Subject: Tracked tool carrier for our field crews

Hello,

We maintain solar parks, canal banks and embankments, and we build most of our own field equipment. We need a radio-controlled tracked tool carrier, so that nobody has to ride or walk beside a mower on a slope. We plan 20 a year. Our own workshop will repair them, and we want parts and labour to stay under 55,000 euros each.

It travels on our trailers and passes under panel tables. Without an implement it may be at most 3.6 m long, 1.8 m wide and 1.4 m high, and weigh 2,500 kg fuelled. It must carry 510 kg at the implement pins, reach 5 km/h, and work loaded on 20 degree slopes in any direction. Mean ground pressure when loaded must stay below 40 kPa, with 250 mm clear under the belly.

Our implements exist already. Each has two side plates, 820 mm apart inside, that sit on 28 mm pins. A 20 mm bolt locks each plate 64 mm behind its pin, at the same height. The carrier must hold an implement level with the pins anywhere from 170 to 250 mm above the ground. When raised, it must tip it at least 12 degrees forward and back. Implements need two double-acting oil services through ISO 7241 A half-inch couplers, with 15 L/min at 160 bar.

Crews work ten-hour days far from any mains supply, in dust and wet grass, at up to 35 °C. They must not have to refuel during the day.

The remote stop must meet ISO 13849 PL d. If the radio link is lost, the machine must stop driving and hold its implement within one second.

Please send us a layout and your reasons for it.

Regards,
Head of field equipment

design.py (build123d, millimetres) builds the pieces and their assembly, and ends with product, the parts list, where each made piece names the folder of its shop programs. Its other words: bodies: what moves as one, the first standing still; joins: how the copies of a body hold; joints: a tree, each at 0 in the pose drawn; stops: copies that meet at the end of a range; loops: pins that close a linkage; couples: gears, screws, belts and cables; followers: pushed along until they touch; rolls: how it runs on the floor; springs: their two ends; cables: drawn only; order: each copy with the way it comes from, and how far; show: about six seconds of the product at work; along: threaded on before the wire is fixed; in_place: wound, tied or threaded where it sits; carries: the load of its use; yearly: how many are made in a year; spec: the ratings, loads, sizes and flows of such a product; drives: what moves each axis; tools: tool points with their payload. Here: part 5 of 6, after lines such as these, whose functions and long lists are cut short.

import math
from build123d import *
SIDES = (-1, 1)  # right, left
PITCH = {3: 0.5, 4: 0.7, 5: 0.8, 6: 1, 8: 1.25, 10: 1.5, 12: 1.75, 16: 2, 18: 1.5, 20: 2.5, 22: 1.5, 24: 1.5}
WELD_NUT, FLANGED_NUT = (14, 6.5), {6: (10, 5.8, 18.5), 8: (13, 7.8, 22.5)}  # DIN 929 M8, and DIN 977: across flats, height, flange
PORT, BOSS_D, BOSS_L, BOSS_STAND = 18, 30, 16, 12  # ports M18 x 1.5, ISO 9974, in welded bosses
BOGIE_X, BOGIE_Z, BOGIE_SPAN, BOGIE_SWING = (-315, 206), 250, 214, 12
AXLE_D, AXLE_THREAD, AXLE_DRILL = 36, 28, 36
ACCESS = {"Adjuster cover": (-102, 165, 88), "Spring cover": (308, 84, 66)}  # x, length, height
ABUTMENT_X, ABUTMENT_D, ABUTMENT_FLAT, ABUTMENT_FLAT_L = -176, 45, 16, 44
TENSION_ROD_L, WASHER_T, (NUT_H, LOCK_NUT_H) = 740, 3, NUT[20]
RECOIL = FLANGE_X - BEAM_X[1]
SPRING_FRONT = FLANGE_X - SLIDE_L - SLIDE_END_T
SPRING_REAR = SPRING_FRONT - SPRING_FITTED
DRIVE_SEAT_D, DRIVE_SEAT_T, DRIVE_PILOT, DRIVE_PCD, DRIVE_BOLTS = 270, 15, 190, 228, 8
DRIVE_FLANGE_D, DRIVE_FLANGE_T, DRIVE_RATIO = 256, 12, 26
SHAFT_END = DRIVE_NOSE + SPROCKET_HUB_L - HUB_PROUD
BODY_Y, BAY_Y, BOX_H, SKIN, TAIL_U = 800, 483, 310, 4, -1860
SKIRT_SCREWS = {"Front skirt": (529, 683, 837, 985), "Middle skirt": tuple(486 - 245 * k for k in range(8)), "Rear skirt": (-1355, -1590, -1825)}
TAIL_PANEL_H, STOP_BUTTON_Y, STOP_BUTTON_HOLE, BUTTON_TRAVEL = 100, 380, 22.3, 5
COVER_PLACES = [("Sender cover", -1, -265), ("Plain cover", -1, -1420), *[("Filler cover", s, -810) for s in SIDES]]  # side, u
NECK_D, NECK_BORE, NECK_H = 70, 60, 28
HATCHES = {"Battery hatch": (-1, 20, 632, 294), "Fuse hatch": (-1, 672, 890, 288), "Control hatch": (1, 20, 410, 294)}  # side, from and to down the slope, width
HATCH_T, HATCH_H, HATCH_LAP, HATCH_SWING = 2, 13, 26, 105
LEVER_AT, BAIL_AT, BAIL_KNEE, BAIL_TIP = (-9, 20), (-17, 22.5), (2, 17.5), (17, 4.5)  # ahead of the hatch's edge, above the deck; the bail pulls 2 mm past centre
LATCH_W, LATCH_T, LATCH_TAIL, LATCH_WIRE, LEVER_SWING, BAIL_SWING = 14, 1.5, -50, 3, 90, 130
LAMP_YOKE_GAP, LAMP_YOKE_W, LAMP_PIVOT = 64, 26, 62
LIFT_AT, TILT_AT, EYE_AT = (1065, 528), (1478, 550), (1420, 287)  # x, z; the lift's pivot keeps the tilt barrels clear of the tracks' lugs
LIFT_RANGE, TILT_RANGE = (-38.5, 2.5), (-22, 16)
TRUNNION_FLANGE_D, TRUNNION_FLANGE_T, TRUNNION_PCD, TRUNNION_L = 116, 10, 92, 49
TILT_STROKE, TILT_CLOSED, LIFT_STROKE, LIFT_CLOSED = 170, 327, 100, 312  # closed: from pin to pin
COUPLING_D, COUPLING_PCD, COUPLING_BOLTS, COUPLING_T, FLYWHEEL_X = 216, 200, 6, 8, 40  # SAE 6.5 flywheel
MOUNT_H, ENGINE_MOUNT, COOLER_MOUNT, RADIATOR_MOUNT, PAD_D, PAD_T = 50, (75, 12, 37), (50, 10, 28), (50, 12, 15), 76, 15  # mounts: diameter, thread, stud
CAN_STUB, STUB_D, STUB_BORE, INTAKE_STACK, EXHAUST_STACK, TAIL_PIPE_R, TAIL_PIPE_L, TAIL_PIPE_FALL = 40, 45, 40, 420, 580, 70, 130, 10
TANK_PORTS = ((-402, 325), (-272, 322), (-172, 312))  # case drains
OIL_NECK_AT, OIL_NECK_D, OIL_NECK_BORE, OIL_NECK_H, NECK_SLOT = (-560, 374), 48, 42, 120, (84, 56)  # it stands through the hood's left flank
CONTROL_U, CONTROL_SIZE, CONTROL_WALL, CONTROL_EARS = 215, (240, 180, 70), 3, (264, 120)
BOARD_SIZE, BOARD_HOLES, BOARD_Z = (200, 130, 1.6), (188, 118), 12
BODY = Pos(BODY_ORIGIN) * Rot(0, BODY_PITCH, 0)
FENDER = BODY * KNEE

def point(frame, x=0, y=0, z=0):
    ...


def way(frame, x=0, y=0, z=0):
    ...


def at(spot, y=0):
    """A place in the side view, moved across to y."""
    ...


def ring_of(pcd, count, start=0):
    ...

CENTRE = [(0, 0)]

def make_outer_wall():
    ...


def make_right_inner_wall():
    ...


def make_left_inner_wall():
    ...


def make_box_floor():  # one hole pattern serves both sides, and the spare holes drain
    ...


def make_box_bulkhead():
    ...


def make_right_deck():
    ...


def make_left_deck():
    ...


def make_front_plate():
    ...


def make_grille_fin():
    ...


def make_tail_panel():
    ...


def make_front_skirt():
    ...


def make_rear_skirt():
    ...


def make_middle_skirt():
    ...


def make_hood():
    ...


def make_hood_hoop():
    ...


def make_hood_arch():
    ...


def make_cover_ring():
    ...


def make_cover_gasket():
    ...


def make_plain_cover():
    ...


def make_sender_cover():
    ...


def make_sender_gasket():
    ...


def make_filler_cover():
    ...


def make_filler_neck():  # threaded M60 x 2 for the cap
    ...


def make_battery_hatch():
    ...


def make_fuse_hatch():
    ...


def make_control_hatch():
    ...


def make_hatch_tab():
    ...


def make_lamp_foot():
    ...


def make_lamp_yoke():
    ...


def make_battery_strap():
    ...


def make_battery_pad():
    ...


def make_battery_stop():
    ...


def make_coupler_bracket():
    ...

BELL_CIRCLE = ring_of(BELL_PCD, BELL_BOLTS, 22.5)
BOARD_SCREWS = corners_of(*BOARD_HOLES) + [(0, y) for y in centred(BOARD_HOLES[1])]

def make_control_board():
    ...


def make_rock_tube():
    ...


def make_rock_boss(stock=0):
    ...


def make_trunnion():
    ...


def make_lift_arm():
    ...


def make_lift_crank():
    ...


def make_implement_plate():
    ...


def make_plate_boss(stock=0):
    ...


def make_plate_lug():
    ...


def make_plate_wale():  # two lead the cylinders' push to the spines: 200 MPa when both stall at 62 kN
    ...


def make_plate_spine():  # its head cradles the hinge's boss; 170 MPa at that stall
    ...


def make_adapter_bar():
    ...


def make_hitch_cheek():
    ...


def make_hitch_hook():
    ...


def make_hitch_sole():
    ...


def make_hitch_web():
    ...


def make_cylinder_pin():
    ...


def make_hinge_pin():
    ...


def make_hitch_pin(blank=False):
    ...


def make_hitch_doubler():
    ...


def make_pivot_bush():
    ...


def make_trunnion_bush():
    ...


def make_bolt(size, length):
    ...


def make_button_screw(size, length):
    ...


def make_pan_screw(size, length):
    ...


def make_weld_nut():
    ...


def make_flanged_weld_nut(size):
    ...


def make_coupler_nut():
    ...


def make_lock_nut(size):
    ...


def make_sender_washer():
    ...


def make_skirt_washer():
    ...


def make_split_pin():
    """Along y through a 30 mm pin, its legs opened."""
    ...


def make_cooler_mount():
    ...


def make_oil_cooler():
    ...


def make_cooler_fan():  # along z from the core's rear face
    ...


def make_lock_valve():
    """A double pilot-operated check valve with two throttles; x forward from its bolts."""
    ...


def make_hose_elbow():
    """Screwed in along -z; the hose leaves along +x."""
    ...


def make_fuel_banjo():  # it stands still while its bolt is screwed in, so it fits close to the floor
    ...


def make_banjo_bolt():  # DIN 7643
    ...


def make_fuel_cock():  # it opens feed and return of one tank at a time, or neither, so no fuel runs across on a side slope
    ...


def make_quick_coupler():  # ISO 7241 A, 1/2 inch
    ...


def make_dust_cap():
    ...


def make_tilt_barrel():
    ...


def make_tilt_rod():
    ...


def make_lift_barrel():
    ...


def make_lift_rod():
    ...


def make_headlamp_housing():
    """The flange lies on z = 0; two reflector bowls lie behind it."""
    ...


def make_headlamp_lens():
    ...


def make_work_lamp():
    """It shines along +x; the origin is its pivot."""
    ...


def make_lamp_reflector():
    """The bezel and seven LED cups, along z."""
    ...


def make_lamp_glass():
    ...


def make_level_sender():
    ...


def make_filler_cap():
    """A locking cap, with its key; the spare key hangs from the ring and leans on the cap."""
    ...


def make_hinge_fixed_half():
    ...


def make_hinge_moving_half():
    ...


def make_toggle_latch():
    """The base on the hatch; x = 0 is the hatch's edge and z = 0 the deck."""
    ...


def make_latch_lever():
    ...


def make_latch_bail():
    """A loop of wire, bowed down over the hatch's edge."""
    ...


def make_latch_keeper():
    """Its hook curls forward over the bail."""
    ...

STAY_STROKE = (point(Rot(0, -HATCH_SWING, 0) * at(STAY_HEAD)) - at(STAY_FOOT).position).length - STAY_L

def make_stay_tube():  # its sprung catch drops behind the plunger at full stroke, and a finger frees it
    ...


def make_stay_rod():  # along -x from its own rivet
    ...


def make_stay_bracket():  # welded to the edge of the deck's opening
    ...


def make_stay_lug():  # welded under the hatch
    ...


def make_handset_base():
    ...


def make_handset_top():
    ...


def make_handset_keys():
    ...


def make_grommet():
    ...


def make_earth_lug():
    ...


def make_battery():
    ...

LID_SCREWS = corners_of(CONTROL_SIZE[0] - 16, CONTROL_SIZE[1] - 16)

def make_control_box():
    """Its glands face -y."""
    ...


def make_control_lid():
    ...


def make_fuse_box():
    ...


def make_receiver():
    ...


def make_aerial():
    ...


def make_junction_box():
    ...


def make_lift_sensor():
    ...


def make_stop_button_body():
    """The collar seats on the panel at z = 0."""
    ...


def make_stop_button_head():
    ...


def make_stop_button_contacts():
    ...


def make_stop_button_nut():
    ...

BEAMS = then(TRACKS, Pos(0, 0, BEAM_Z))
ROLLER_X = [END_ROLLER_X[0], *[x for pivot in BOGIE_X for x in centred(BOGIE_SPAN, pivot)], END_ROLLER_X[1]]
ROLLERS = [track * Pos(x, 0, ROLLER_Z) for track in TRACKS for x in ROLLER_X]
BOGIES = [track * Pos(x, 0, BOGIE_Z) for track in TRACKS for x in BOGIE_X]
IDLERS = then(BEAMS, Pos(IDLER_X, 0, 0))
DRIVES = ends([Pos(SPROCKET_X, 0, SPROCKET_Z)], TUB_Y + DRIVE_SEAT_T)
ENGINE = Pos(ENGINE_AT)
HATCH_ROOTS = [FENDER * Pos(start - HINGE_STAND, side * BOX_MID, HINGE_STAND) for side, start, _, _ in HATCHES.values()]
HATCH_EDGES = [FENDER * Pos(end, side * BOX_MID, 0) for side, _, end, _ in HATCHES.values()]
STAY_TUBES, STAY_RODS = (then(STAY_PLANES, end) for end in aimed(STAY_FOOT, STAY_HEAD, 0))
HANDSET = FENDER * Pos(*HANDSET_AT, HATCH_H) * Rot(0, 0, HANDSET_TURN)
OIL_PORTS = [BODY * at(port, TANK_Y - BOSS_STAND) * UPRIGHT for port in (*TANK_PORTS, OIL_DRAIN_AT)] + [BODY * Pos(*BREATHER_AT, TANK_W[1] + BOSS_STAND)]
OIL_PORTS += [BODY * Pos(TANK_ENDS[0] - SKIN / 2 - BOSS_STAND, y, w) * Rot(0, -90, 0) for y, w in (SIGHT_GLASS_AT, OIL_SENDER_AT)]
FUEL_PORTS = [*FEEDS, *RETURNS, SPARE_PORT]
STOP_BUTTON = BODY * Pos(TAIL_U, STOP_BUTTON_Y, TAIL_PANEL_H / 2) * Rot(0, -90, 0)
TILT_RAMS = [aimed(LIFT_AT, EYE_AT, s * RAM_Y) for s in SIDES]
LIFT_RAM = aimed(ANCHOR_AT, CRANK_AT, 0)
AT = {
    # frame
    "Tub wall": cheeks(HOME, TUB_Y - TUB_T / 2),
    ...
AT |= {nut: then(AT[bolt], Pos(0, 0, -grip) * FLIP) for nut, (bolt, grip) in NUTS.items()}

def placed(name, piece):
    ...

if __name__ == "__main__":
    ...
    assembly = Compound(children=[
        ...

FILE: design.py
        *placed("Bank bolt", make_bolt(8, 16)),  # Bank bolt
        *placed("Oil cooler", make_oil_cooler()),  # Oil cooler
        *placed("Cooler fan", make_cooler_fan()),  # Cooler fan
        *placed("Cooler mount", make_cooler_mount()),  # Cooler mount
        *placed("Cooler bolt", make_bolt(10, 25)),  # Cooler bolt
        *placed("Lock valve", make_lock_valve()),  # Lock valve
        *placed("Lock valve bolt", make_bolt(8, 50)),  # Lock valve bolt
        *placed("Coupler bracket", make_coupler_bracket()),  # Coupler bracket
        *placed("Quick coupler", make_quick_coupler()),  # Quick coupler
        *placed("Dust cap", make_dust_cap()),  # Dust cap
        *placed("Coupler elbow", make_hose_elbow()),  # Coupler elbow
        *placed("Rock tube", make_rock_tube()),  # Rock tube
        *placed("Rock boss", make_rock_boss()),  # Rock boss
        *placed("Trunnion bush", make_trunnion_bush()),  # Trunnion bush
        *placed("Trunnion", make_trunnion()),  # Trunnion
        *placed("Trunnion bolt", make_bolt(12, 30)),  # Trunnion bolt
        *placed("Lift arm", make_lift_arm()),  # Lift arm
        *placed("Lift crank", make_lift_crank()),  # Lift crank
        *placed("Lift sensor", make_lift_sensor()),  # Lift sensor
        *placed("Tilt sensor", make_lift_sensor()),  # Tilt sensor
        *placed("Slope sensor", make_lift_sensor()),  # Slope sensor
        *placed("Slope sensor bolt", make_bolt(6, 16)),  # Slope sensor bolt
        *placed("Sensor bolt", make_bolt(6, 16)),  # Sensor bolt
        *placed("Lift barrel", make_lift_barrel()),  # Lift barrel
        *placed("Lift rod", make_lift_rod()),  # Lift rod
        *placed("Tilt barrel", make_tilt_barrel()),  # Tilt barrel
        *placed("Tilt rod", make_tilt_rod()),  # Tilt rod
        *placed("Cylinder pin", make_cylinder_pin()),  # Cylinder pin
        *placed("Hinge pin", make_hinge_pin()),  # Hinge pin
        *placed("Hitch pin", make_hitch_pin()),  # Hitch pin
        *placed("Hitch doubler", make_hitch_doubler()),  # Hitch doubler
        *placed("Split pin", make_split_pin()),  # Split pin
        *placed("Implement plate", make_implement_plate()),  # Implement plate
        *placed("Plate wale", make_plate_wale()),  # Plate wale
        *placed("Plate spine", make_plate_spine()),  # Plate spine
        *placed("Plate boss", make_plate_boss()),  # Plate boss
        *placed("Plate bush", make_pivot_bush()),  # Plate bush
        *placed("Plate lug", make_plate_lug()),  # Plate lug
        *placed("Adapter bar", make_adapter_bar()),  # Adapter bar
        *placed("Bar bolt", make_bolt(16, 30)),  # Bar bolt
        *placed("Hitch cheek", make_hitch_cheek()),  # Hitch cheek
        *placed("Hitch hook", make_hitch_hook()),  # Hitch hook
        *placed("Hitch web", make_hitch_web()),  # Hitch web
        *placed("Hitch sole", make_hitch_sole()),  # Hitch sole
        *placed("Box floor", make_box_floor()),  # Box floor
        *placed("Outer wall", make_outer_wall()),  # Outer wall
        *placed("Right inner wall", make_right_inner_wall()),  # Right inner wall
        *placed("Left inner wall", make_left_inner_wall()),  # Left inner wall
        *placed("Box bulkhead", make_box_bulkhead()),  # Box bulkhead
        *placed("Right deck", make_right_deck()),  # Right deck
        *placed("Left deck", make_left_deck()),  # Left deck
        *placed("Front plate", make_front_plate()),  # Front plate
        *placed("Grille fin", make_grille_fin()),  # Grille fin
        *placed("Tail panel", make_tail_panel()),  # Tail panel
        *placed("Hood arch", make_hood_arch()),  # Hood arch
        *placed("Hood hoop", make_hood_hoop()),  # Hood hoop
        *placed("Body bolt", make_bolt(10, 16)),  # Body bolt
        *placed("Hood", make_hood()),  # Hood
        *placed("Hood screw", make_button_screw(8, 16)),  # Hood screw
        *placed("Front skirt", make_front_skirt()),  # Front skirt
        *placed("Middle skirt", make_middle_skirt()),  # Middle skirt
        *placed("Rear skirt", make_rear_skirt()),  # Rear skirt
        *placed("Skirt washer", make_skirt_washer()),  # Skirt washer
        *placed("Skirt screw", make_button_screw(6, 16)),  # Skirt screw
        *placed("Wall screw", make_button_screw(6, 12)),  # Wall screw
        *placed("Cover ring", make_cover_ring()),  # Cover ring

        *placed("Cover gasket", make_cover_gasket()),  # Cover gasket
        *placed("Sender cover", make_sender_cover()),  # Sender cover
        *placed("Plain cover", make_plain_cover()),  # Plain cover
        *placed("Filler cover", make_filler_cover()),  # Filler cover
        *placed("Cover bolt", make_bolt(8, 20)),  # Cover bolt
        *placed("Sender gasket", make_sender_gasket()),  # Sender gasket
        *placed("Level sender", make_level_sender()),  # Level sender
        *placed("Sender washer", make_sender_washer()),  # Sender washer
        *placed("Sender screw", make_button_screw(5, 16)),  # Sender screw
        *placed("Filler neck", make_filler_neck()),  # Filler neck
        *placed("Filler cap", make_filler_cap()),  # Filler cap
        *placed("Fuel elbow", make_hose_elbow()),  # Fuel elbow
        *placed("Fuel banjo", make_fuel_banjo()),  # Fuel banjo
        *placed("Banjo bolt", make_banjo_bolt()),  # Banjo bolt
        *placed("Fuel cock", make_fuel_cock()),  # Fuel cock
        *placed("Fuel cock bolt", make_bolt(6, 16)),  # Fuel cock bolt
        *placed("Battery hatch", make_battery_hatch()),  # Battery hatch
        *placed("Fuse hatch", make_fuse_hatch()),  # Fuse hatch
        *placed("Control hatch", make_control_hatch()),  # Control hatch
        *placed("Hinge fixed half", make_hinge_fixed_half()),  # Hinge fixed half
        *placed("Hinge moving half", make_hinge_moving_half()),  # Hinge moving half
        *placed("Toggle latch", make_toggle_latch()),  # Toggle latch
        *placed("Latch lever", make_latch_lever()),  # Latch lever
        *placed("Latch bail", make_latch_bail()),  # Latch bail
        *placed("Latch keeper", make_latch_keeper()),  # Latch keeper
        *placed("Stay bracket", make_stay_bracket()),  # Stay bracket
        *placed("Stay lug", make_stay_lug()),  # Stay lug
        *placed("Stay tube", make_stay_tube()),  # Stay tube
        *placed("Stay rod", make_stay_rod()),  # Stay rod
        *placed("Hatch tab", make_hatch_tab()),  # Hatch tab
        *placed("Headlamp housing", make_headlamp_housing()),  # Headlamp housing
        *placed("Headlamp lens", make_headlamp_lens()),  # Headlamp lens
        *placed("Headlamp screw", make_pan_screw(4, 10)),  # Headlamp screw
        *placed("Lamp foot", make_lamp_foot()),  # Lamp foot
        *placed("Lamp yoke", make_lamp_yoke()),  # Lamp yoke
        *placed("Yoke bolt", make_bolt(6, 16)),  # Yoke bolt
        *placed("Work lamp", make_work_lamp()),  # Work lamp
        *placed("Lamp reflector", make_lamp_reflector()),  # Lamp reflector
        *placed("Lamp glass", make_lamp_glass()),  # Lamp glass
        *placed("Lamp screw", make_button_screw(6, 12)),  # Lamp screw
        *placed("Grommet", make_grommet()),  # Grommet
        *placed("Battery stop", make_battery_stop()),  # Battery stop
        *placed("Battery", make_battery()),  # Battery
        *placed("Battery pad", make_battery_pad()),  # Battery pad
        *placed("Battery strap", make_battery_strap()),  # Battery strap
        *placed("Earth lug", make_earth_lug()),  # Earth lug
        *placed("Earth bolt", make_bolt(8, 16)),  # Earth bolt
        *placed("Strap bolt", make_bolt(8, 16)),  # Strap bolt
        *placed("Fuse box", make_fuse_box()),  # Fuse box
        *placed("Fuse box bolt", make_bolt(6, 16)),  # Fuse box bolt
        *placed("Control box", make_control_box()),  # Control box
        *placed("Control box bolt", make_bolt(6, 16)),  # Control box bolt
        *placed("Control board", make_control_board()),  # Control board
        *placed("Board screw", make_pan_screw(3, 8)),  # Board screw
        *placed("Control lid", make_control_lid()),  # Control lid
        *placed("Lid screw", make_pan_screw(4, 12)),  # Lid screw
        *placed("Receiver", make_receiver()),  # Receiver
        *placed("Receiver bolt", make_bolt(6, 16)),  # Receiver bolt
        *placed("Aerial", make_aerial()),  # Aerial
        *placed("Junction box", make_junction_box()),  # Junction box
        *placed("Junction bolt", make_bolt(6, 16)),  # Junction bolt
        *placed("Stop button body", make_stop_button_body()),  # Stop button body
        *placed("Stop button head", make_stop_button_head()),  # Stop button head
        *placed("Stop button contacts", make_stop_button_contacts()),  # Stop button contacts
        *placed("Stop button nut", make_stop_button_nut()),  # Stop button nut
        *placed("Handset base", make_handset_base()),  # Handset base
        *placed("Handset top", make_handset_top()),  # Handset top
        *placed("Handset keys", make_handset_keys()),  # Handset keys
        *placed("Skirt nut", make_lock_nut(6)),  # Skirt nut
        *placed("Yoke nut", make_lock_nut(6)),  # Yoke nut
        *placed("Clamp nut", make_lock_nut(8)),  # Clamp nut
        *placed("Tee nut", make_lock_nut(8)),  # Tee nut
        *placed("Tray nut", make_lock_nut(10)),  # Tray nut
        *placed("Tank nut", make_lock_nut(10)),  # Tank nut
        *placed("Canister nut", make_lock_nut(10)),  # Canister nut
        *placed("Cooler nut", make_lock_nut(10)),  # Cooler nut
        *placed("Coupler nut", make_coupler_nut()),  # Coupler nut
        *placed("Hood nut", make_weld_nut()),  # Hood nut
        *placed("Bank nut", make_weld_nut()),  # Bank nut
        *placed("Strap nut", make_flanged_weld_nut(8)),  # Strap nut
        *placed("Earth nut", make_flanged_weld_nut(8)),  # Earth nut
        *placed("Fuse box nut", make_flanged_weld_nut(6)),  # Fuse box nut
        *placed("Control box nut", make_flanged_weld_nut(6)),  # Control box nut
        *placed("Receiver nut", make_flanged_weld_nut(6)),  # Receiver nut
        *placed("Junction nut", make_flanged_weld_nut(6)),  # Junction nut
        *placed("Header nut", make_flanged_weld_nut(6)),  # Header nut
        *placed("Fuel cock nut", make_flanged_weld_nut(6)),  # Fuel cock nut
        *placed("Slope sensor nut", make_flanged_weld_nut(6)),  # Slope sensor nut
        *placed("Wall nut", make_flanged_weld_nut(6)),  # Wall nut
        *placed("Aerial nut", make_flanged_weld_nut(8)),  # Aerial nut
    ])

# The product

S235, S355, C45, CRMO = "mild steel S235", "structural steel S355", "steel C45", "alloy steel 42CrMo4"
BARE, SCALE, CHASSIS, BLACK, ZINC = "#948f92 paint", "#7d766c paint", "#434b55 paint", "#1e1e22 paint", "zinc steel"

MADE = {
    (S235, BLACK): ["Tub wall", "Belly plate", "Top rail", "Tray", "Valve stand", "Tank back", "Tank shell", "Tank end", "Coupler bracket", "Pump plate", "Battery strap",
                    "Suction cover", "Suction ring", "Filter pad", "Port boss", "Mount pad", "Belly cover", "Belly strip", "Tank rear end", "Tank baffle", "Drop pipe", "Dip pipe"],
    (S355, CHASSIS): ["Track beam", "Engine member", "Cross member", "Anchor member", "Radiator member", "Nose beam", "Drive seat", "Nose lug", "Anchor lug", "Abutment", "Bogie hanger",
                      "Pivot tube", "Leg shoulder", "Roller leg", "Track skid", "Bogie plate", "Fork arm", "Fork brace", "Fork flange", "Fork slide", "Slide end",
                      "Drive rib", "Trunnion pad", "Bogie stop"],
    (S235, CHASSIS): ["Beam cap", "Skid post", "Adjuster cover", "Spring cover"],
    (S355, "#55493f paint"): ["Roller hub", "Roller dish"],
    (CRMO, "#55493f paint"): ["Sprocket hub"],
    ("wear steel 450 HB", SCALE): ["Sprocket"],
    ("ductile iron", SCALE): ["Idler"],
    (S355, "#34323a paint"): ["Rock tube", "Rock boss", "Lift arm", "Lift crank", "Hitch cheek", "Hitch hook", "Hitch web", "Hitch sole"],
    (S355, BARE): ["Hitch pin", "Hitch doubler"],
    (S355, "#6b645b paint"): ["Implement plate", "Plate wale", "Plate spine", "Plate boss", "Plate lug"],
    (S355, "#54524f paint"): ["Adapter bar"],
    (C45, "blackened steel"): ["Roller sleeve", "Idler sleeve"],
    (C45, ZINC): ["Spring seat", "Spring guide"],
    (CRMO, ZINC): ["Roller axle", "Bogie shaft", "Idler axle", "Trunnion", "Cylinder pin", "Hinge pin", "Sprocket retainer"],
    (S235, ZINC): ["Sender cover", "Filler cover", "Plain cover", "Filler neck", "Lamp yoke"],
    (S235, BARE): ["Box floor", "Outer wall", "Box bulkhead", "Tail panel", "Hood", "Hood hoop", "Cover ring", "Lamp foot", "Battery stop", "Hatch tab"],
    (S235, "#777b88 paint"): list(SKIRT_SCREWS),
    (S235, "#55545c paint"): ["Right inner wall", "Left inner wall"],
    (S235, SCALE): ["Right deck", "Left deck", "Front plate", *HATCHES],
    (S235, "#4a4644 paint"): ["Grille fin", "Hood arch"],
    ("rubber NBR", "black rubber"): ["Cover gasket", "Suction gasket", "Filter gasket", "Sender gasket", "Battery pad"],
    ("FR4", "green plastic"): ["Control board"],
}


def thread(size, start, end, male=False, pitch=None):
    return {"male": male, "d": size, "pitch": pitch or PITCH[size], "from": list(start), "to": list(end)}


def tapped(size, spots, start, end):
    return [thread(size, (x, y, start), (x, y, end)) for x, y in spots]


def unit(name, **parts):
    """The parts of a bought unit: material, finish, grams and threads of each."""
    return {part.replace("_", " "): {"bought": name, "material": material, "finish": finish, "grams": grams, **({"threads": threads[0]} if threads else {})}
            for part, (material, finish, grams, *threads) in parts.items()}


STANDARD = {  # class 8.8; a bolt that has no lock nut is set with medium thread locker
    "ISO4017 M16x30": ["Axle bolt", "Sprocket bolt", "Bar bolt"],
    "ISO4017 M12x30": ["Trunnion bolt"],
    "ISO4017 M12x25": ["Drive bolt", "Pump bolt", "Engine bolt"],
    "ISO4017 M12x20": ["Radiator bolt"],
    "ISO4017 M10x30": ["Canister bolt", "Tray bolt"],
    "ISO4017 M10x25": ["Bell bolt", "Cooler bolt", "Tank bolt"],
    "ISO4017 M10x16": ["Body bolt"],
    "ISO4017 M8x50": ["Lock valve bolt"],
    "ISO4017 M8x45": ["Clamp bolt"],
    "ISO4017 M8x25": ["Tee bolt"],
    "ISO4017 M8x20": ["Coupling bolt", "Cover bolt", "Suction bolt", "Filter bolt", "Belly bolt"],
    "ISO4017 M8x16": ["Bank bolt", "Strap bolt", "Earth bolt"],
    "ISO4017 M6x16": ["Sensor bolt", "Yoke bolt", "Fuse box bolt", "Control box bolt", "Receiver bolt", "Junction bolt", "Header bolt", "Fuel cock bolt", "Slope sensor bolt"],
    "ISO4017 M6x12": ["Access screw"],
    "ISO7380 M8x16": ["Hood screw"],
    "ISO7380 M6x16": ["Skirt screw"],
    "ISO7380 M6x12": ["Lamp screw", "Wall screw"],
    "ISO7380 M5x16": ["Sender screw"],
    "ISO7045 M4x12": ["Lid screw"],
    "ISO7045 M4x10": ["Headlamp screw"],
    "ISO7045 M3x8": ["Board screw"],
    "ISO7040 M20": ["Bogie nut", "Idler nut", "Preload nut"],
    "ISO7040 M10": ["Tray nut", "Tank nut", "Canister nut", "Cooler nut"],
    "ISO7040 M8": ["Clamp nut", "Tee nut"],
    "ISO7040 M6": ["Skirt nut", "Yoke nut"],
    "ISO4032 M20": ["Adjuster nut"],
    "ISO7089 M20": ["Bogie washer", "Idler washer"],
    "ISO7089 M6": ["Skirt washer"],
    "NYLON M5": ["Sender washer"],
    "ROD M20x740": ["Tension rod"],
}
MOUNT_THREADS = [[thread(size, (0, 0, 0), (0, 0, -stud), True), *tapped(size, CENTRE, MOUNT_H, MOUNT_H - 1.5 * size)] for _, size, stud in (ENGINE_MOUNT, COOLER_MOUNT, RADIATOR_MOUNT)]
M6_NUT, M8_NUT = ((S235, "steel", grams, tapped(size, CENTRE, 0, FLANGED_NUT[size][1])) for size, grams in ((6, 4), (8, 8)))
ELBOW = ("steel", ZINC, 110, [thread(PORT, (0, 0, 0), (0, 0, -12), True)])
BUSH = ("phosphor bronze", "bronze", 52)

PIECES = {
    **{name: {"folder": name.lower().replace(" ", "_"), "material": material, "finish": finish} for (material, finish), names in MADE.items() for name in names},
    **{name: {"bought": standard} for standard, names in STANDARD.items() for name in names},
    **unit("endless rubber track belt 280 x 90 x 53 with steel cords and forged cores", Rubber_track=("rubber NR", "#3b3a39 plastic", 92000)),
    **unit("sealed ball bearing 6206-2RS C3, 30 x 62 x 16", Bearing_inner_ring=("bearing steel 100Cr6", "steel", 105), Bearing_outer_ring=("bearing steel 100Cr6", "steel", 95)),
    **unit("taper roller bearing 30206, 30 x 62 x 17.25, packed with grease", Idler_cone=("bearing steel 100Cr6", "steel", 154), Idler_cup=("bearing steel 100Cr6", "steel", 76)),
    **unit("shim rings DIN 988 30 x 42, a pack of 0.4 to 0.95 in steps of 0.05", Idler_shim=("steel", "steel", 3)),
    **unit("rotary shaft seal 40 x 62 x 7, type AS, nbr", Hub_seal=("rubber NBR", "black rubber", 26)),
    **unit("bronze bush 30 x 34 x 30, D7/s6, with grease holes", Bogie_bush=BUSH, Plate_bush=BUSH),
    **unit("bronze bush 40 x 44 x 30, D7/s6, with graphite pockets", Trunnion_bush=("phosphor bronze", "bronze", 68)),
    **unit("stack of 76 disc springs in series, DIN 2093 A 80, preset, 44 kN when flat, free length 509", Recoil_spring=("spring steel", "blackened steel", 10300)),
    **unit("weld nut DIN 929 M8", **dict.fromkeys(("Hood_nut", "Bank_nut"), (S235, "steel", 6, tapped(8, CENTRE, 0, WELD_NUT[1])))),
    **unit("flanged weld nut DIN 977 M8", Strap_nut=M8_NUT, Earth_nut=M8_NUT, Aerial_nut=M8_NUT),
    **unit("flanged weld nut DIN 977 M6", Fuse_box_nut=M6_NUT, Control_box_nut=M6_NUT, Receiver_nut=M6_NUT, Junction_nut=M6_NUT,
           Header_nut=M6_NUT, Fuel_cock_nut=M6_NUT, Slope_sensor_nut=M6_NUT, Wall_nut=M6_NUT),
    **unit("cone-head grease nipple M6", Grease_nipple=("steel", ZINC, 3, [thread(6, (0, 0, 0), (0, 0, -5.5), True)])),
    **unit("opened split pin ISO1234 8 x 50, in 30 mm pin, zinc-plated steel", Split_pin=("steel", ZINC, 22)),
    **unit("hydraulic travel drive: 28 cm3 axial piston motor, spring-applied disc brake and 26:1 planetary reducer, 32 MPa",
           Gear_housing=("ductile iron", CHASSIS, 25400), Output_shaft=("steel", "steel", 16400, tapped(16, CENTRE, SHAFT_END, SHAFT_END - AXLE_THREAD)),
           Sun_shaft=("steel", "steel", 900), Taper_cone=("bearing steel 100Cr6", "steel", 590), Taper_cup=("bearing steel 100Cr6", "steel", 260),
           Output_seal=("rubber NBR", "black rubber", 80), Brake_housing=("ductile iron", CHASSIS, 6800), Brake_discs=("steel", "bronze", 1800),
           Motor_case=("ductile iron", BLACK, 11000), Motor_barrel=("steel", "steel", 3300)),
    **unit("three-cylinder turbo diesel engine 1.66 L, 33 kW at 2600 rpm, SAE 5, with 12 V starter, glow plugs, 90 A alternator, fuel filter and senders",
           Engine_block=("cast iron", "#17304a paint", 165000, [thread(10, (0, y, z), (20, y, z)) for y, z in BELL_CIRCLE]),
           Crankshaft=("steel", "steel", 42000, [thread(8, (FLYWHEEL_X, y, z), (FLYWHEEL_X + 18, y, z)) for y, z in ring_of(COUPLING_PCD, COUPLING_BOLTS)])),
    **unit("flexible flywheel coupling SAE 6.5 with splined hub, 250 N m", Coupling=("steel", "black plastic", 2600)),
    **unit("tandem variable piston pump 2 x 28 cm3, 12 V proportional control, with charge pump and 8 cm3 gear pump, SAE B",
           Pump_stack=("ductile iron", BLACK, 42000), Pump_shaft=("steel", "steel", 9000)),
    **unit("rubber buffer mount 75 x 50 M12, stud 37 mm and tapped hole", Engine_mount=("rubber NR", "black rubber", 480, MOUNT_THREADS[0])),
    **unit("rubber buffer mount 50 x 50 M10, stud 28 mm and tapped hole", Cooler_mount=("rubber NR", "black rubber", 197, MOUNT_THREADS[1])),
    **unit("rubber buffer mount 50 x 50 M12, stud 15 mm and tapped hole", Radiator_mount=("rubber NR", "black rubber", 200, MOUNT_THREADS[2])),
    **unit("engine radiator 660 x 420 x 70 with shroud and twin 305 mm fans 12 V 320 W", Radiator=("aluminium", BLACK, 21000)),
    **unit("coolant header tank 1.4 L with pressure cap, two bleed stubs and a fill stub", Header_tank=("PA6", "white plastic", 480)),
    **unit("dry air cleaner 140 mm with bracket, rain cap and dust valve", Air_cleaner=("PP", "black plastic", 3200)),
    **unit("exhaust silencer 140 x 320 with bracket and bent tail pipe", Silencer=("steel", "steel", 7000)),
    **unit("corrugated stainless exhaust hose 45 x 500 with slit ends", Exhaust_hose=("stainless steel 304", "stainless steel", 650)),
    **unit("stainless hose clamp 48 to 51, band 20 with M6 bolt", Exhaust_clamp=("stainless steel 304", "stainless steel", 60)),
    **unit("finned oil cooler 664 x 246 x 116 with cold-start bypass and fan 12 V 100 W", Oil_cooler=("aluminium", "aluminium", 21000), Cooler_fan=("PA6", "black plastic", 1300)),
    **unit("valve bank: six CETOP 3 solenoid valves 12 V 26 W on a manifold, with relief valve 20 MPa, gauge and cock",
           Manifold=("cast iron", "#2f302e paint", 50000), Valve_coil=("steel", "#4d4a45 paint", 380), Coil_plug=("PA6", "#b9b4ae plastic", 25),
           Port_fitting=("steel", ZINC, 120), Relief_valve=("cast iron", "#24467c paint", 3400), Pressure_gauge=("stainless steel 304", "chrome", 220),
           Core_tube=("steel", ZINC, 15), Bank_pipe=("steel", ZINC, 240), Handwheel=("PA6", "#1f5fc8 plastic", 30)),
    **unit("double pilot-operated check valve with throttles, G3/8, 25 MPa", Lock_valve=("steel", BLACK, 2400)),
    **unit("weld-on hose elbow DN32", Suction_elbow=(S235, BLACK, 520)),
    **unit("tank breather M18 x 1.5, 10 micron", Breather=("steel", ZINC, 90, ELBOW[3])),
    **unit("butt-weld elbow 38 x 3, 90 degrees, radius 45, EN 10253", Dip_elbow=(S235, "steel", 180)),
    **unit("weld-on filler neck 48 x 120 with strainer, M42 x 2", Oil_neck=(S235, BLACK, 430, [thread(OIL_NECK_BORE, (0, 0, OIL_NECK_H), (0, 0, OIL_NECK_H - 20), pitch=2)])),
    **unit("filler cap M42 x 2 with dipstick", Oil_cap=("PA6", "black plastic", 80, [thread(OIL_NECK_BORE, (0, 0, 0), (0, 0, -14), True, 2)])),
    **unit("oil sight glass M18 x 1.5", Sight_glass=("aluminium", "aluminium", 14, [thread(PORT, (0, 0, 0), (0, 0, -10), True)])),
    **unit("oil level switch with temperature sender, M18 x 1.5", Oil_sender=("stainless steel 304", "stainless steel", 90, ELBOW[3])),
    **unit("hydraulic tee block G3/8 with a foot, 25 MPa", Hose_tee=("steel", ZINC, 520)),
    **unit("banjo hose fitting DIN 7642 for M18, with two sealing rings", Fuel_banjo=("steel", ZINC, 75)),
    **unit("banjo bolt DIN 7643 M18 x 1.5", Banjo_bolt=("steel", ZINC, 65, ELBOW[3])),
    **unit("six-port fuel tank selector cock: right, left and off", Fuel_cock=("aluminium", "aluminium", 650)),
    **unit("twin hose clamp DIN 3015-3, 2 x 14", Hose_clamp=("PA6", "black plastic", 60)),
    **unit("adjustable hose elbow M18 x 1.5 with face seal, DN10", Tank_elbow=ELBOW, Coupler_elbow=ELBOW, Fuel_elbow=ELBOW),
    **unit("screw plug M18 x 1.5 with bonded seal", Screw_plug=ELBOW),
    **unit("return filter 10 micron, 80 L/min, with bypass and outlet check valve", Return_filter=("aluminium", "aluminium", 1800)),
    **unit("quick coupler ISO 7241 A 1/2 with bulkhead nut and dust cap", Dust_cap=("rubber NBR", "#c8363c plastic", 25), Coupler_nut=("steel", ZINC, 24, tapped(24, CENTRE, 0, 7)),
           Quick_coupler=("steel", ZINC, 380, [thread(24, (0, 0, 0), (0, 0, -14), True), *tapped(PORT, CENTRE, -14, 0)])),
    **unit("hydraulic cylinder 63/32 x 170, eyes with bronze bushes and grease nipples for 30 mm pins, 20 MPa",
           Tilt_barrel=("steel", "#6e3b30 paint", 4800), Tilt_rod=("steel, hard chromed", "chrome", 2600)),
    **unit("hydraulic cylinder 63/32 x 100 with load-holding valve and throttles, eyes with bronze bushes and grease nipples for 30 mm pins, 20 MPa",
           Lift_barrel=("steel", "#6e3b30 paint", 4400), Lift_rod=("steel, hard chromed", "chrome", 2500)),
    **unit("headlamp 330 x 130, LED 12 V 24 W", Headlamp_housing=("PC", "chrome", 700), Headlamp_lens=("PC", "clear", 260)),
    **unit("round LED work lamp 140 mm, 12 V 18 W", Lamp_reflector=("PC", "chrome", 90), Lamp_glass=("PC", "clear", 45),
           Work_lamp=("aluminium", "#3d444b paint", 700, [thread(6, (0, s * LAMP_YOKE_GAP / 2, 0), (0, s * (LAMP_YOKE_GAP / 2 - 12), 0)) for s in SIDES])),
    **unit("fuel level sender 300 mm, SAE five-hole flange, 0 to 190 ohm", Level_sender=("stainless steel 304", "stainless steel", 350)),
    **unit("locking fuel cap M60 x 2, vented through a roll-over valve", Filler_cap=("PA6", "black plastic", 160, [thread(NECK_BORE, (0, 0, 0), (0, 0, -14), True, 2)])),
    **unit("weld-on hinge 12 x 60 with a riveted pin", Hinge_fixed_half=(S235, "steel", 32), Hinge_moving_half=(S235, "steel", 20)),
    **unit("weld-on toggle latch 75 x 25, bowed wire bail, 750 N", Toggle_latch=(S235, "steel", 12), Latch_lever=("steel", ZINC, 15), Latch_bail=("spring steel", ZINC, 7)),
    **unit("weld-on hooked catch plate 17 x 12 for a 3 mm bail, 750 N", Latch_keeper=(S355, "steel", 5)),
    **unit("telescopic lid stay 147 to 259 mm with hold-open catch and weld-on brackets, 1500 N",
           Stay_tube=("steel", ZINC, 80), Stay_rod=("steel", ZINC, 42), Stay_bracket=(S235, "steel", 95), Stay_lug=(S235, "steel", 18)),
    **unit("rubber grommet for a 40 mm hole, 40 x 32, 4 mm panel", Grommet=("rubber", "black rubber", 9)),
    **unit("split rubber grommet for a 30 mm hole, 30 x 24, 4 mm panel", **dict.fromkeys(("Hose_grommet", "Feed_grommet"), ("rubber NBR", "black rubber", 4))),
    **unit("split rubber grommet for a 30 mm hole, 30 x 24, 5 mm panel", Tray_grommet=("rubber NBR", "black rubber", 5)),
    **unit("tubular cable lug 35 mm2 for M8", Earth_lug=("copper", "steel", 18)),
    **unit("lead starter battery 12 V 95 Ah, EN 50342 L5", Battery=("PP", "black plastic", 23000)),
    **unit("sealed fuse and relay box 12 V with 250 A battery isolator, two 40 A main relays and minus bus", Fuse_box=("PA6", "black plastic", 1100)),
    **unit("enclosure 240 x 180 x 73, IP66, with three M25 glands", Control_lid=("PC", "light grey plastic", 150),
           Control_box=("PC", "light grey plastic", 520, tapped(4, LID_SCREWS, CONTROL_SIZE[2], CONTROL_SIZE[2] - 14) + tapped(3, BOARD_SCREWS, BOARD_Z, CONTROL_WALL))),
    **unit("radio control receiver 2.4 GHz, 12 V 2 W, two-way serial link and two monitored stop relays, ISO 13849 PL d", Receiver=("PA6", "black plastic", 480)),
    **unit("stud-mounted half-wave aerial 2.4 GHz, M8, with coaxial lead", Aerial=("PA6", "black plastic", 70, [thread(8, (0, 0, 0), (0, 0, -14), True)])),
    **unit("passive distribution box for sensor and valve leads, IP67, 4 A a way", Junction_box=("PA6", "black plastic", 330)),
    **unit("inclination sensor 5 V, 0.5 to 4.5 V output", **dict.fromkeys(("Lift_sensor", "Tilt_sensor", "Slope_sensor"), ("PA6", "black plastic", 90))),
    **unit("latching mushroom emergency stop switch 22 mm, 2 NC, 10 A", Stop_button_body=("PA6", "yellow plastic", 14, [thread(22, (0, 0, 0), (0, 0, -14), True)]),
           Stop_button_head=("PA6", "red plastic", 14), Stop_button_contacts=("PA6", "grey plastic", 28),
           Stop_button_nut=("PA6", "grey plastic", 4, tapped(22, CENTRE, -SKIN, -SKIN - 6))),
    **unit("eight-button radio handset 2.4 GHz with stop key, warning buzzer and its own cells", Handset_base=("rubber", "black rubber", 200), Handset_top=("PA6", "#f58a4b plastic", 110),
           Handset_keys=("silicone", "#dcebf5 plastic", 20)),
}
for name in ("Bar bolt", "Cover bolt", "Hood screw", "Skirt screw", "Lamp screw", "Wall screw"):
    PIECES[name]["finish"] = ZINC
PIECES["Split pin"]["set"] = True
PIECES["Abutment"]["threads"] = [thread(20, (-ABUTMENT_D / 2, 0, 0), (ABUTMENT_FLAT, 0, 0))]


def every(*names):
    return [f"{name}-{k + 1}" for name in names for k in range(len(AT[name]))]


def nth(k, *names):
    return [f"{name}-{k + 1}" for name in names]


def pair(k, *names):
    """The two copies of each name that belong to the k-th roller, bogie or side."""
    return [f"{name}-{2 * k + end}" for name in names for end in (1, 2)]


def joined(how, names, hosts):
    """Shares the copies out evenly among their hosts."""
    return [[name, hosts[k * len(hosts) // len(names)], how] for k, name in enumerate(names)]


def spanning(names, hosts):
    """Welds each copy to every host."""
    return [[name, host, "weld"] for name in names for host in hosts]


HANDS = ("right", "left")
Y_AXIS, RAISE = [0, 1, 0], [0, -1, 0]
PER_SIDE = len(ROLLER_X)
ROLLER_NAMES = [f"{hand} roller {k + 1}" for hand in HANDS for k in range(PER_SIDE)]
BOGIE_NAMES = [f"{hand} {end} bogie" for hand in HANDS for end in ("rear", "front")]
CARRIERS = [name for side in (0, 1) for name in ("frame", *[BOGIE_NAMES[2 * side]] * 2, *[BOGIE_NAMES[2 * side + 1]] * 2, "frame")]

HITCH_PARTS = ("Hitch cheek", "Hitch web", "Hitch sole", "Hitch hook", "Hitch pin", "Hitch doubler")

BODIES = {
    "frame": every("Tub wall"),
    "crankshaft": every("Crankshaft", "Coupling", "Coupling bolt", "Pump shaft"),
    "arms": every("Rock tube", "Rock boss", "Trunnion bush", "Lift arm", "Lift crank", "Lift sensor", "Hinge pin") + pair(0, "Sensor bolt") + nth(3, "Cylinder pin", "Split pin") + pair(3, "Split pin"),
    "plate": every("Implement plate", "Plate wale", "Plate spine", "Plate boss", "Plate bush", "Plate lug", "Tilt sensor", "Adapter bar", "Bar bolt", *HITCH_PARTS)
    + pair(1, "Sensor bolt") + pair(2, "Cylinder pin", "Split pin"),
    "handset": every("Handset base", "Handset top", "Handset keys"),
}
JOINTS, STOPS, LOOPS, COUPLES, SPRINGS = [], [], [], [], []


def joint(name, kind, base, place, axis, copies=None, moves=None, **more):
    if copies:
        BODIES[name] = copies
    JOINTS.append({"name": name, "type": kind, "on": base, "moves": moves or name, "at": list(place.position), "axis": list(axis), **more})


def stops(name, span, *pairs):
    STOPS.extend({"joint": name, "at": end, "between": between} for end, between in zip(span, pairs * 2))


def cylinder(name, base, load, places, stroke, closed, barrel, rod):
    out = (places[1].position - places[0].position).length - closed
    joint(f"{name} barrel", "hinge", base, places[0], Y_AXIS, [barrel])
    joint(f"{name} rod", "slide", f"{name} barrel", places[1], way(places[0], x=1), [rod], range=[-out, stroke - out])
    LOOPS.append({"between": [f"{name} rod", load], "at": list(places[1].position), "axis": Y_AXIS})


joint("lift", "hinge", "frame", at(LIFT_AT), RAISE, moves="arms", range=list(LIFT_RANGE))
joint("tilt", "hinge", "arms", at(TILT_AT), RAISE, moves="plate", range=list(TILT_RANGE))
joint("engine", "hinge", "frame", ENGINE, [1, 0, 0], moves="crankshaft")
cylinder("lift", "frame", "arms", LIFT_RAM, LIFT_STROKE, LIFT_CLOSED, "Lift barrel-1", "Lift rod-1")
for k, name in enumerate(BOGIE_NAMES):
    swing = [-BOGIE_SWING, BOGIE_SWING]
    joint(name, "hinge", "frame", BOGIES[k], Y_AXIS, nth(k, "Bogie shaft") + pair(k, "Bogie plate", "Bogie washer", "Bogie nut"), range=swing, holds_by="load")
    stops(name, swing, *[[pair(CARRIERS.index(name) + roller, "Roller sleeve")[1 - k // 2], f"Bogie stop-{k + 1}"] for roller in (1, 0)])
for k, hand in enumerate(HANDS):
    sprocket, fork, hub = f"{hand} sprocket", f"{hand} fork", len(ROLLERS) + k
    cylinder(f"{hand} tilt", "frame", "plate", TILT_RAMS[k], TILT_STROKE, TILT_CLOSED, *nth(k, "Tilt barrel", "Tilt rod"))
    joint(sprocket, "hinge", "frame", AT["Sprocket"][k], Y_AXIS, nth(k, "Output shaft", "Sprocket hub", "Sprocket", "Sprocket retainer", "Sprocket bolt") + pair(k, "Taper cone"))
    joint(f"{hand} rotor", "hinge", "frame", DRIVES[k], Y_AXIS, nth(k, "Sun shaft", "Brake discs", "Motor barrel"))
    joint(fork, "slide", "frame", IDLERS[k], [1, 0, 0], nth(k, "Fork slide", "Fork flange", "Slide end", "Idler axle")
          + pair(k, "Fork arm", "Fork brace", "Idler shim", "Idler cone", "Idler sleeve", "Idler washer", "Idler nut"), range=[-RECOIL, 0])
    stops(fork, [-RECOIL, 0], nth(k, "Fork flange", "Track beam"), [f"Slide end-{k + 1}", pair(k, "Spring seat")[1]])
    joint(f"{hand} idler", "hinge", fork, IDLERS[k], Y_AXIS, nth(k, "Idler") + pair(k, "Idler cup") + pair(hub, "Hub seal"))
    SPRINGS.append({"copy": f"Recoil spring-{k + 1}", "from": ["frame", list(point(BEAMS[k], SPRING_REAR))], "to": [fork, list(point(BEAMS[k], SPRING_FRONT))]})
    COUPLES.append({"follows": f"{hand} rotor", "drive": sprocket, "ratio": DRIVE_RATIO, "between": nth(k, "Sun shaft", "Output shaft"), "unit": True})
    COUPLES.append({"follows": f"{hand} idler", "drive": sprocket, "between": nth(k, "Idler", "Sprocket"), "belt": f"Rubber track-{k + 1}"})
for k, (name, carrier) in enumerate(zip(ROLLER_NAMES, CARRIERS)):
    side = k // PER_SIDE
    joint(name, "hinge", carrier, ROLLERS[k], Y_AXIS, nth(k, "Roller hub") + pair(k, "Roller dish", "Bearing outer ring", "Hub seal"))
    BODIES[carrier] += nth(k, "Roller axle") + pair(k, "Bearing inner ring", "Roller sleeve", "Axle bolt")
    COUPLES.append({"follows": name, "drive": f"{HANDS[side]} sprocket", "between": [f"Roller dish-{2 * k + 1}", f"Sprocket-{side + 1}"], "belt": f"Rubber track-{side + 1}"})
HATCH_DECKS = [f"{HANDS[side > 0].title()} deck-1" for side, *_ in HATCHES.values()]
for k, name in enumerate(HATCHES):
    lid, edge, stay = name.lower(), HATCH_EDGES[k], nth(k, "Stay rod", "Stay tube")
    lever, bail = f"{lid} lever", f"{lid} bail"
    joint(lid, "hinge", "frame", HATCH_ROOTS[k], RAISE, [f"{name}-1", *nth(k, "Toggle latch", "Stay lug"), *pair(k, "Hinge moving half")],
          range=[0, HATCH_SWING], holds_by=stay, after={lever: LEVER_SWING, bail: BAIL_SWING})
    stops(lid, [0, HATCH_SWING], [f"{name}-1", HATCH_DECKS[k]], stay)
    joint(lever, "hinge", lid, edge * at(LEVER_AT), Y_AXIS, nth(k, "Latch lever"), range=[0, LEVER_SWING], holds_by="hand", after={bail: BAIL_SWING})
    joint(bail, "hinge", lever, edge * at(BAIL_AT), RAISE, nth(k, "Latch bail"), slack=True)
    joint(f"{lid} stay", "hinge", "frame", STAY_TUBES[k], Y_AXIS, stay[1:])
    joint(f"{lid} stay rod", "slide", f"{lid} stay", STAY_RODS[k], way(STAY_TUBES[k], x=1), stay[:1], range=[0, STAY_STROKE])
    LOOPS.append({"between": [f"{lid} stay rod", lid], "at": list(STAY_RODS[k].position), "axis": Y_AXIS})
BODIES["battery hatch"] += every("Hatch tab")
joint("stop button", "slide", "frame", STOP_BUTTON, way(STOP_BUTTON, z=-1), every("Stop button head"), range=[0, BUTTON_TRAVEL], holds_by=every("Stop button head", "Stop button body"))
joint("handset", "slide", "frame", HANDSET, way(HANDSET, z=1), range=[0, 400], loose=True)  # it lies on the shut fuse hatch, and the operator takes it away

WALLS, FLOORS, INNER_WALLS, DECKS = every("Tub wall"), every("Box floor"), every("Right inner wall", "Left inner wall"), every("Right deck", "Left deck")
OIL_BOSSES, FUEL_BOSSES, DRAIN_BOSSES = every("Port boss")[:len(OIL_PORTS)], every("Port boss")[len(OIL_PORTS):-2], every("Port boss")[-2:]
TUB_PADS, WALL_PADS = every("Mount pad")[:-2], every("Mount pad")[-2:]
BULKHEADS = (every("Box bulkhead")[:3], every("Box bulkhead")[3:])
JOINS = [  # MAG welds, continuous round the tanks; decks and bulkheads are joined through the hatch and cover openings
    *spanning(every("Belly plate", "Engine member", "Cross member", "Anchor member", "Radiator member", "Nose beam"), WALLS),
    *spanning(every("Engine member", "Cross member"), every("Track beam")),
    *[weld for name, host in (
        ("Top rail", "Tub wall"), ("Drive seat", "Tub wall"), ("Nose lug", "Nose beam"), ("Anchor lug", "Anchor member"), ("Anchor lug", "Belly plate"),
        ("Beam cap", "Track beam"), ("Abutment", "Track beam"), ("Bogie hanger", "Track beam"), ("Bogie hanger", "Pivot tube"), ("Leg shoulder", "Track beam"),
        ("Roller leg", "Leg shoulder"), ("Skid post", "Track beam"), ("Track skid", "Skid post"), ("Roller dish", "Roller hub"), ("Fork arm", "Fork flange"),
        ("Fork brace", "Fork arm"), ("Fork brace", "Fork flange"), ("Fork flange", "Fork slide"),
        ("Slide end", "Fork slide"), ("Sprocket", "Sprocket hub"), ("Tank shell", "Tank back"), ("Tank end", "Tank shell"),
        ("Tank end", "Tank back"), ("Valve stand", "Tray"), ("Rock boss", "Rock tube"), ("Lift arm", "Rock tube"), ("Lift crank", "Rock tube"),
        ("Plate boss", "Implement plate"), ("Plate lug", "Implement plate"), ("Hitch cheek", "Adapter bar"), ("Hitch hook", "Adapter bar"), ("Hitch doubler", "Hitch pin"),
        ("Outer wall", "Box floor"), ("Outer wall", "Front plate"),
        ("Grille fin", "Front plate"), ("Hood hoop", "Hood arch"), ("Filler neck", "Filler cover"), ("Coupler bracket", "Box floor"),
        ("Drive rib", "Tub wall"), ("Drive rib", "Top rail"), ("Drive rib", "Drive seat"), ("Trunnion pad", "Tub wall"), ("Trunnion pad", "Nose beam"), ("Anchor member", "Belly plate"),
        ("Bogie stop", "Pivot tube"), ("Suction ring", "Tank shell"), ("Filter pad", "Tank shell"), ("Suction elbow", "Suction cover"), ("Box floor", "Front plate"),
        ("Hood nut", "Hood hoop"), ("Bank nut", "Valve stand"), ("Receiver nut", "Left inner wall"), ("Junction nut", "Left inner wall"),
        ("Slope sensor nut", "Left inner wall"), ("Wall nut", "Left inner wall"), ("Header nut", "Right inner wall"), ("Fuel cock nut", "Right inner wall"),
        ("Aerial nut", "Left deck"), ("Belly strip", "Belly plate"), ("Hatch tab", "Battery hatch"),
        ("Plate wale", "Implement plate"), ("Plate spine", "Implement plate"), ("Plate spine", "Plate boss"), ("Tank rear end", "Tank shell"), ("Tank rear end", "Tank back"),
        ("Tank baffle", "Tank shell"), ("Dip elbow", "Tank shell"), ("Dip pipe", "Dip elbow"), ("Oil neck", "Tank shell"),
    ) for weld in joined("weld", every(name), every(host))],
    *[weld for k in (0, 1) for weld in spanning(nth(k, "Hitch web", "Hitch sole"), nth(k, "Hitch cheek", "Hitch hook"))],
    *joined("weld", every("Hitch doubler"), ["Hitch cheek-1", *every("Hitch hook"), "Hitch cheek-2"]),
    *spanning(every("Battery stop", "Strap nut", "Earth nut", "Fuse box nut"), FLOORS[:1]), *spanning(every("Control box nut"), FLOORS[1:]),
    *joined("weld", TUB_PADS, every("Engine member", "Radiator member")), *joined("weld", WALL_PADS, INNER_WALLS),
    *joined("weld", every("Cover ring"), [DECKS[side > 0] for _, side, _ in COVER_PLACES]),
    *spanning(OIL_BOSSES[:-2], every("Tank shell")), *spanning(OIL_BOSSES[-2:], every("Tank rear end")),
    *joined("weld", FUEL_BOSSES, [INNER_WALLS[port.position.Y > 0] for port in FUEL_PORTS]),
    *joined("weld", DRAIN_BOSSES, FLOORS), *joined("weld", every("Drop pipe"), OIL_BOSSES[:len(TANK_PORTS)]), *spanning(every("Plate spine"), every("Plate wale")),
    *[weld for k in (0, 1) for weld in spanning(BULKHEADS[k], [FLOORS[k], INNER_WALLS[k], DECKS[k], *nth(k, "Outer wall")])],
    *joined("weld", INNER_WALLS, FLOORS), *joined("weld", DECKS, INNER_WALLS), *joined("weld", DECKS, every("Outer wall")), *spanning(DECKS, every("Front plate")),
    *spanning(every("Hood arch", "Tail panel"), INNER_WALLS), *joined("weld", every("Lamp foot"), DECKS),
    *joined("weld", every("Hinge fixed half"), HATCH_DECKS), *joined("weld", every("Latch keeper"), HATCH_DECKS),
    *joined("weld", every("Stay bracket"), HATCH_DECKS), *joined("weld", every("Stay lug"), every(*HATCHES)),
    *joined("weld", every("Hinge moving half"), every(*HATCHES)), *joined("weld", every("Toggle latch"), every(*HATCHES)),
    *joined("press", every("Bearing outer ring", "Idler cup"), every("Roller hub", "Idler")), *joined("press", every("Hub seal"), every("Roller hub", "Idler")),
    *joined("press", every("Bogie bush"), every("Pivot tube")), *joined("press", every("Plate bush"), every("Plate boss")),
    *joined("press", every("Trunnion bush"), every("Rock boss")), ["Battery pad-1", "Battery strap-1", "glue"],
    *joined("clamp", every("Exhaust clamp"), every("Exhaust hose")),
]

# Order of assembly

ABOVE, BELOW, AHEAD, BEHIND, RIGHT, LEFT = [0, 0, 1], [0, 0, -1], [1, 0, 0], [-1, 0, 0], [0, -1, 0], [0, 1, 0]
OUTSIDE = (RIGHT, LEFT)
OFF_DECK, OFF_FENDER = list(way(BODY, z=1)), list(way(FENDER, z=1))


def put(copies, source=None, travel=60):
    return [{"put": list(copies), **({"from": list(source), "travel": travel} if source else {})}]


def one_by_one(names, source, travel=60):
    return [step for name in names for step in put(every(name), source, travel)]


def axially(copies, travel=60, axis=(0, 0, 1)):
    """Each copy comes along its own axis; those that come the same way share a step."""
    ways = {}
    for copy in copies:
        name, _, number = copy.rpartition("-")
        ways.setdefault(tuple(round(c, 6) + 0.0 for c in way(AT[name][int(number) - 1], *axis)), []).append(copy)
    return [step for source, some in ways.items() for step in put(some, source, travel)]


def cornered(copies, travel, source, reach=500):
    """They come from source, and go the last of the way along their axis."""
    return [{"put": step["put"], "path": [[c * travel for c in step["from"]], [c * reach for c in source]]} for step in axially(copies)]


def from_both_sides(copies, travel=60):
    return put(copies[::2], RIGHT, travel) + put(copies[1::2], LEFT, travel)


def group(name, steps, source=None, travel=0, **more):
    return [{"group": name, "steps": steps}, {**put([f"@{name}"], source, travel)[0], **more}]


def hub_steps(k, axle, inner, outer, sleeves, shims=()):
    rings = zip(inner, outer, OUTSIDE)
    return put(axle, RIGHT, 220) + axially(shims, 100) + [step for *bearing, source in rings for step in put(bearing, source, 100)] + axially(sleeves, 80) + axially(pair(k, "Hub seal"), 80)


def drive_steps(k):
    parts = nth(k, "Gear housing", "Output shaft", "Sun shaft", "Output seal", "Brake housing", "Brake discs", "Motor case", "Motor barrel") + pair(k, "Taper cone", "Taper cup")
    return (put(parts, OUTSIDE[k], 380) + axially(every("Drive bolt")[k * DRIVE_BOLTS:][:DRIVE_BOLTS])
            + group(f"{HANDS[k]} sprocket", put(nth(k, "Sprocket hub")) + axially(nth(k, "Sprocket")), OUTSIDE[k], 120))


def tensioner_steps(k):
    fork = put(nth(k, "Fork slide")) + put(nth(k, "Slide end"), BEHIND) + put(nth(k, "Fork flange"), AHEAD) + put(pair(k, "Fork arm"), AHEAD) + put(pair(k, "Fork brace"), AHEAD)
    pack = put(nth(k, "Tension rod"), BEHIND) + put(pair(k, "Spring seat")[1:], AHEAD, 500) + put(nth(k, "Preload nut"), AHEAD, 500)
    for copy in nth(k, "Spring guide", "Recoil spring") + pair(k, "Spring seat")[:1] + every("Adjuster nut")[3 * k:][:3]:
        pack += put([copy], BEHIND, TENSION_ROD_L)
    idler = put(nth(k, "Idler")) + hub_steps(len(ROLLERS) + k, nth(k, "Idler axle"), pair(k, "Idler cone"), pair(k, "Idler cup"), pair(k, "Idler sleeve"), pair(k, "Idler shim"))
    return group(f"{HANDS[k]} tensioner", fork + pack, AHEAD, 950) + group(f"{HANDS[k]} idler", idler, AHEAD, 200)


FRAME_STEPS = [
    *put(WALLS[:1]), *put(every("Engine member", "Cross member"), LEFT, 250), *put(WALLS[1:], LEFT, 250), *put(every("Belly plate"), BELOW, 600),
    *put(every("Belly strip"), ABOVE), *put(every("Anchor member", "Radiator member"), ABOVE, 500), *put(every("Anchor lug"), ABOVE, 450), *one_by_one(["Top rail", "Nose beam"], OFF_DECK),
    *put(every("Nose lug"), BELOW), *put(every("Trunnion pad"), BELOW), *axially(every("Drive seat")), *put(TUB_PADS, ABOVE),
    *[step for k in (0, 1) for step in put(pair(k, "Drive rib"), OUTSIDE[k], 80)],
]
for k, hand in enumerate(HANDS):
    legs = lambda name: [every(name)[4 * k + i] for i in (1, 0, 2, 3)]
    FRAME_STEPS += group(f"{hand} beam", [
        *put(nth(k, "Track beam")), *put(nth(k, "Abutment"), ABOVE, 150), *put(nth(k, "Beam cap"), BEHIND), *from_both_sides(every("Bogie hanger")[4 * k:][:4]),
        *put(pair(k, "Pivot tube"), OUTSIDE[k], 220), *put(pair(k, "Bogie stop"), OUTSIDE[1 - k]), *from_both_sides(legs("Leg shoulder")), *from_both_sides(legs("Roller leg")),
        *put(nth(k, "Skid post"), ABOVE), *put(nth(k, "Track skid"), ABOVE)], OUTSIDE[k], 150)

GEAR_STEPS = [
    *axially(every("Bogie bush")), *axially(every("Grease nipple"), 30), *put(pair(0, "Bogie shaft"), RIGHT, 280), *put(pair(1, "Bogie shaft"), LEFT, 280),
    *from_both_sides(every("Bogie plate")), *axially(every("Bogie washer")), *axially(every("Bogie nut")),
    *[step for k, name in enumerate(ROLLER_NAMES) for step in group(
        name, put(nth(k, "Roller hub")) + axially(pair(k, "Roller dish"))
        + hub_steps(k, nth(k, "Roller axle"), pair(k, "Bearing inner ring"), pair(k, "Bearing outer ring"), pair(k, "Roller sleeve")), BELOW, 150)],
    *axially(every("Axle bolt")), *tensioner_steps(0), *tensioner_steps(1), *axially(every("Idler washer")), *axially(every("Idler nut")),
    *axially(every(*ACCESS)), *axially(every("Access screw")), *drive_steps(0), *drive_steps(1), *axially(every("Sprocket retainer")), *axially(every("Sprocket bolt")),
]

LIFT_STEPS = [
    *put(every("Lift barrel", "Lift rod"), way(LIFT_RAM[0], x=1), 450),
    *group("rock shaft", [*put(every("Rock tube")), *from_both_sides(every("Lift crank"), 400), *from_both_sides(["Lift arm-2", "Lift arm-3"], 200),
                          *from_both_sides(["Lift arm-1", "Lift arm-4"], 120), *axially(every("Rock boss")), *axially(every("Trunnion bush")),
                          *axially(every("Lift sensor")), *axially(pair(0, "Sensor bolt"), 30)], AHEAD, 200),
    *[{"put": nth(k, "Trunnion"), "path": [[0, s * (TRUNNION_L + 1.5), 0], [200, 0, 0]]} for k, s in enumerate(SIDES)], *axially(every("Trunnion bolt"), 30),
    *[step for k in (0, 1) for step in put(nth(k, "Tilt barrel", "Tilt rod"), way(TILT_RAMS[k][0], x=1), 120)],
    *group("implement plate", [*put(every("Implement plate")), *one_by_one(["Plate wale", "Plate spine", "Plate lug"], BEHIND, 100), *put(every("Plate boss"), ABOVE),
                               *axially(every("Plate bush")), *axially(every("Tilt sensor")), *axially(pair(1, "Sensor bolt"), 30)], AHEAD, 200),
    *[step for pin, source in zip(every("Cylinder pin"), (ABOVE, AHEAD, AHEAD, BELOW, BELOW, BELOW)) for step in cornered([pin], 100, source, 280 if source is BELOW else 500)],
    *axially(every("Hinge pin"), 130), *axially(every("Split pin"), 45, (0, 1, 0)),
    *group("adapter", [*put(every("Adapter bar")), *one_by_one(HITCH_PARTS[:4], AHEAD, 130), *axially(every("Hitch pin"), 140), *from_both_sides(every("Hitch doubler"), 90)], AHEAD, 60),
    *axially(every("Bar bolt")),
]

ONTO_STUB = [[-CAN_STUB - 4, 0, 0], [0, 0, 500]]
POWER_STEPS = [
    *group("oil tank", [*put(every("Tank shell")), *one_by_one(["Tank end", "Tank rear end", "Tank baffle"], LEFT, 150), *axially(OIL_BOSSES + every("Oil neck")),
                        *one_by_one(["Drop pipe", "Dip elbow", "Dip pipe", "Tank back"], LEFT, 150), *one_by_one(["Suction ring", "Filter pad", "Suction gasket", "Filter gasket"], RIGHT),
                        *group("suction", put(every("Suction cover")) + axially(every("Suction elbow")), RIGHT, 60),
                        *axially(every("Suction bolt", "Tank elbow", "Breather", "Sight glass") + ["Screw plug-1"], 25), *axially(every("Oil sender")),
                        *put(every("Return filter"), RIGHT), *axially(every("Filter bolt"), 25)], OFF_DECK, 500),
    *cornered(every("Tank bolt"), 200, ABOVE, 700), *axially(every("Tank nut"), 30), *axially(every("Engine mount")),
    *group("power unit", [*put(every("Engine block", "Crankshaft")), *one_by_one(["Coupling", "Coupling bolt", "Pump plate", "Bell bolt"], BEHIND, 80),
                          *put(every("Pump stack", "Pump shaft"), BEHIND, 80), *axially(every("Pump bolt"), 30)], ABOVE, 700),
    *axially(every("Engine bolt"), 40), *put(every("Air cleaner"), ABOVE, 300),
    *group("exhaust", put(every("Exhaust hose")) + put(["Exhaust clamp-1"], AHEAD) + put(["Exhaust clamp-2"], BEHIND), path=ONTO_STUB), {"put": every("Silencer"), "path": ONTO_STUB},
    *cornered(every("Canister bolt"), 200, ABOVE), *axially(every("Canister nut"), 30),
    *group("tray", [*put(every("Valve stand")), *axially(every("Bank nut"), 20), *put(every("Tray"), BELOW), *axially(every("Hose grommet", "Tray grommet"), 20),
                    *one_by_one(["Cooler mount", "Hose clamp", "Clamp bolt"], ABOVE), *from_both_sides(every("Hose tee"), 120),
                    *cornered(["Tee bolt-1"], 90, RIGHT), *cornered(["Tee bolt-2"], 90, LEFT), *axially(every("Cooler nut", "Clamp nut", "Tee nut"))], ABOVE, 200),
    *axially(every("Tray bolt")), *axially(every("Tray nut"), 30),
    *put(every("Manifold", "Valve coil", "Core tube", "Coil plug", "Port fitting", "Bank pipe", "Relief valve", "Pressure gauge", "Handwheel"), OFF_DECK),
    *cornered(every("Bank bolt")[::2], 18, RIGHT, 200), *cornered(every("Bank bolt")[1::2], 18, LEFT, 200),
    *put(every("Oil cooler", "Cooler fan"), ABOVE, 300), *axially(every("Cooler bolt")), *one_by_one(["Lock valve", "Lock valve bolt"], OFF_DECK),
]
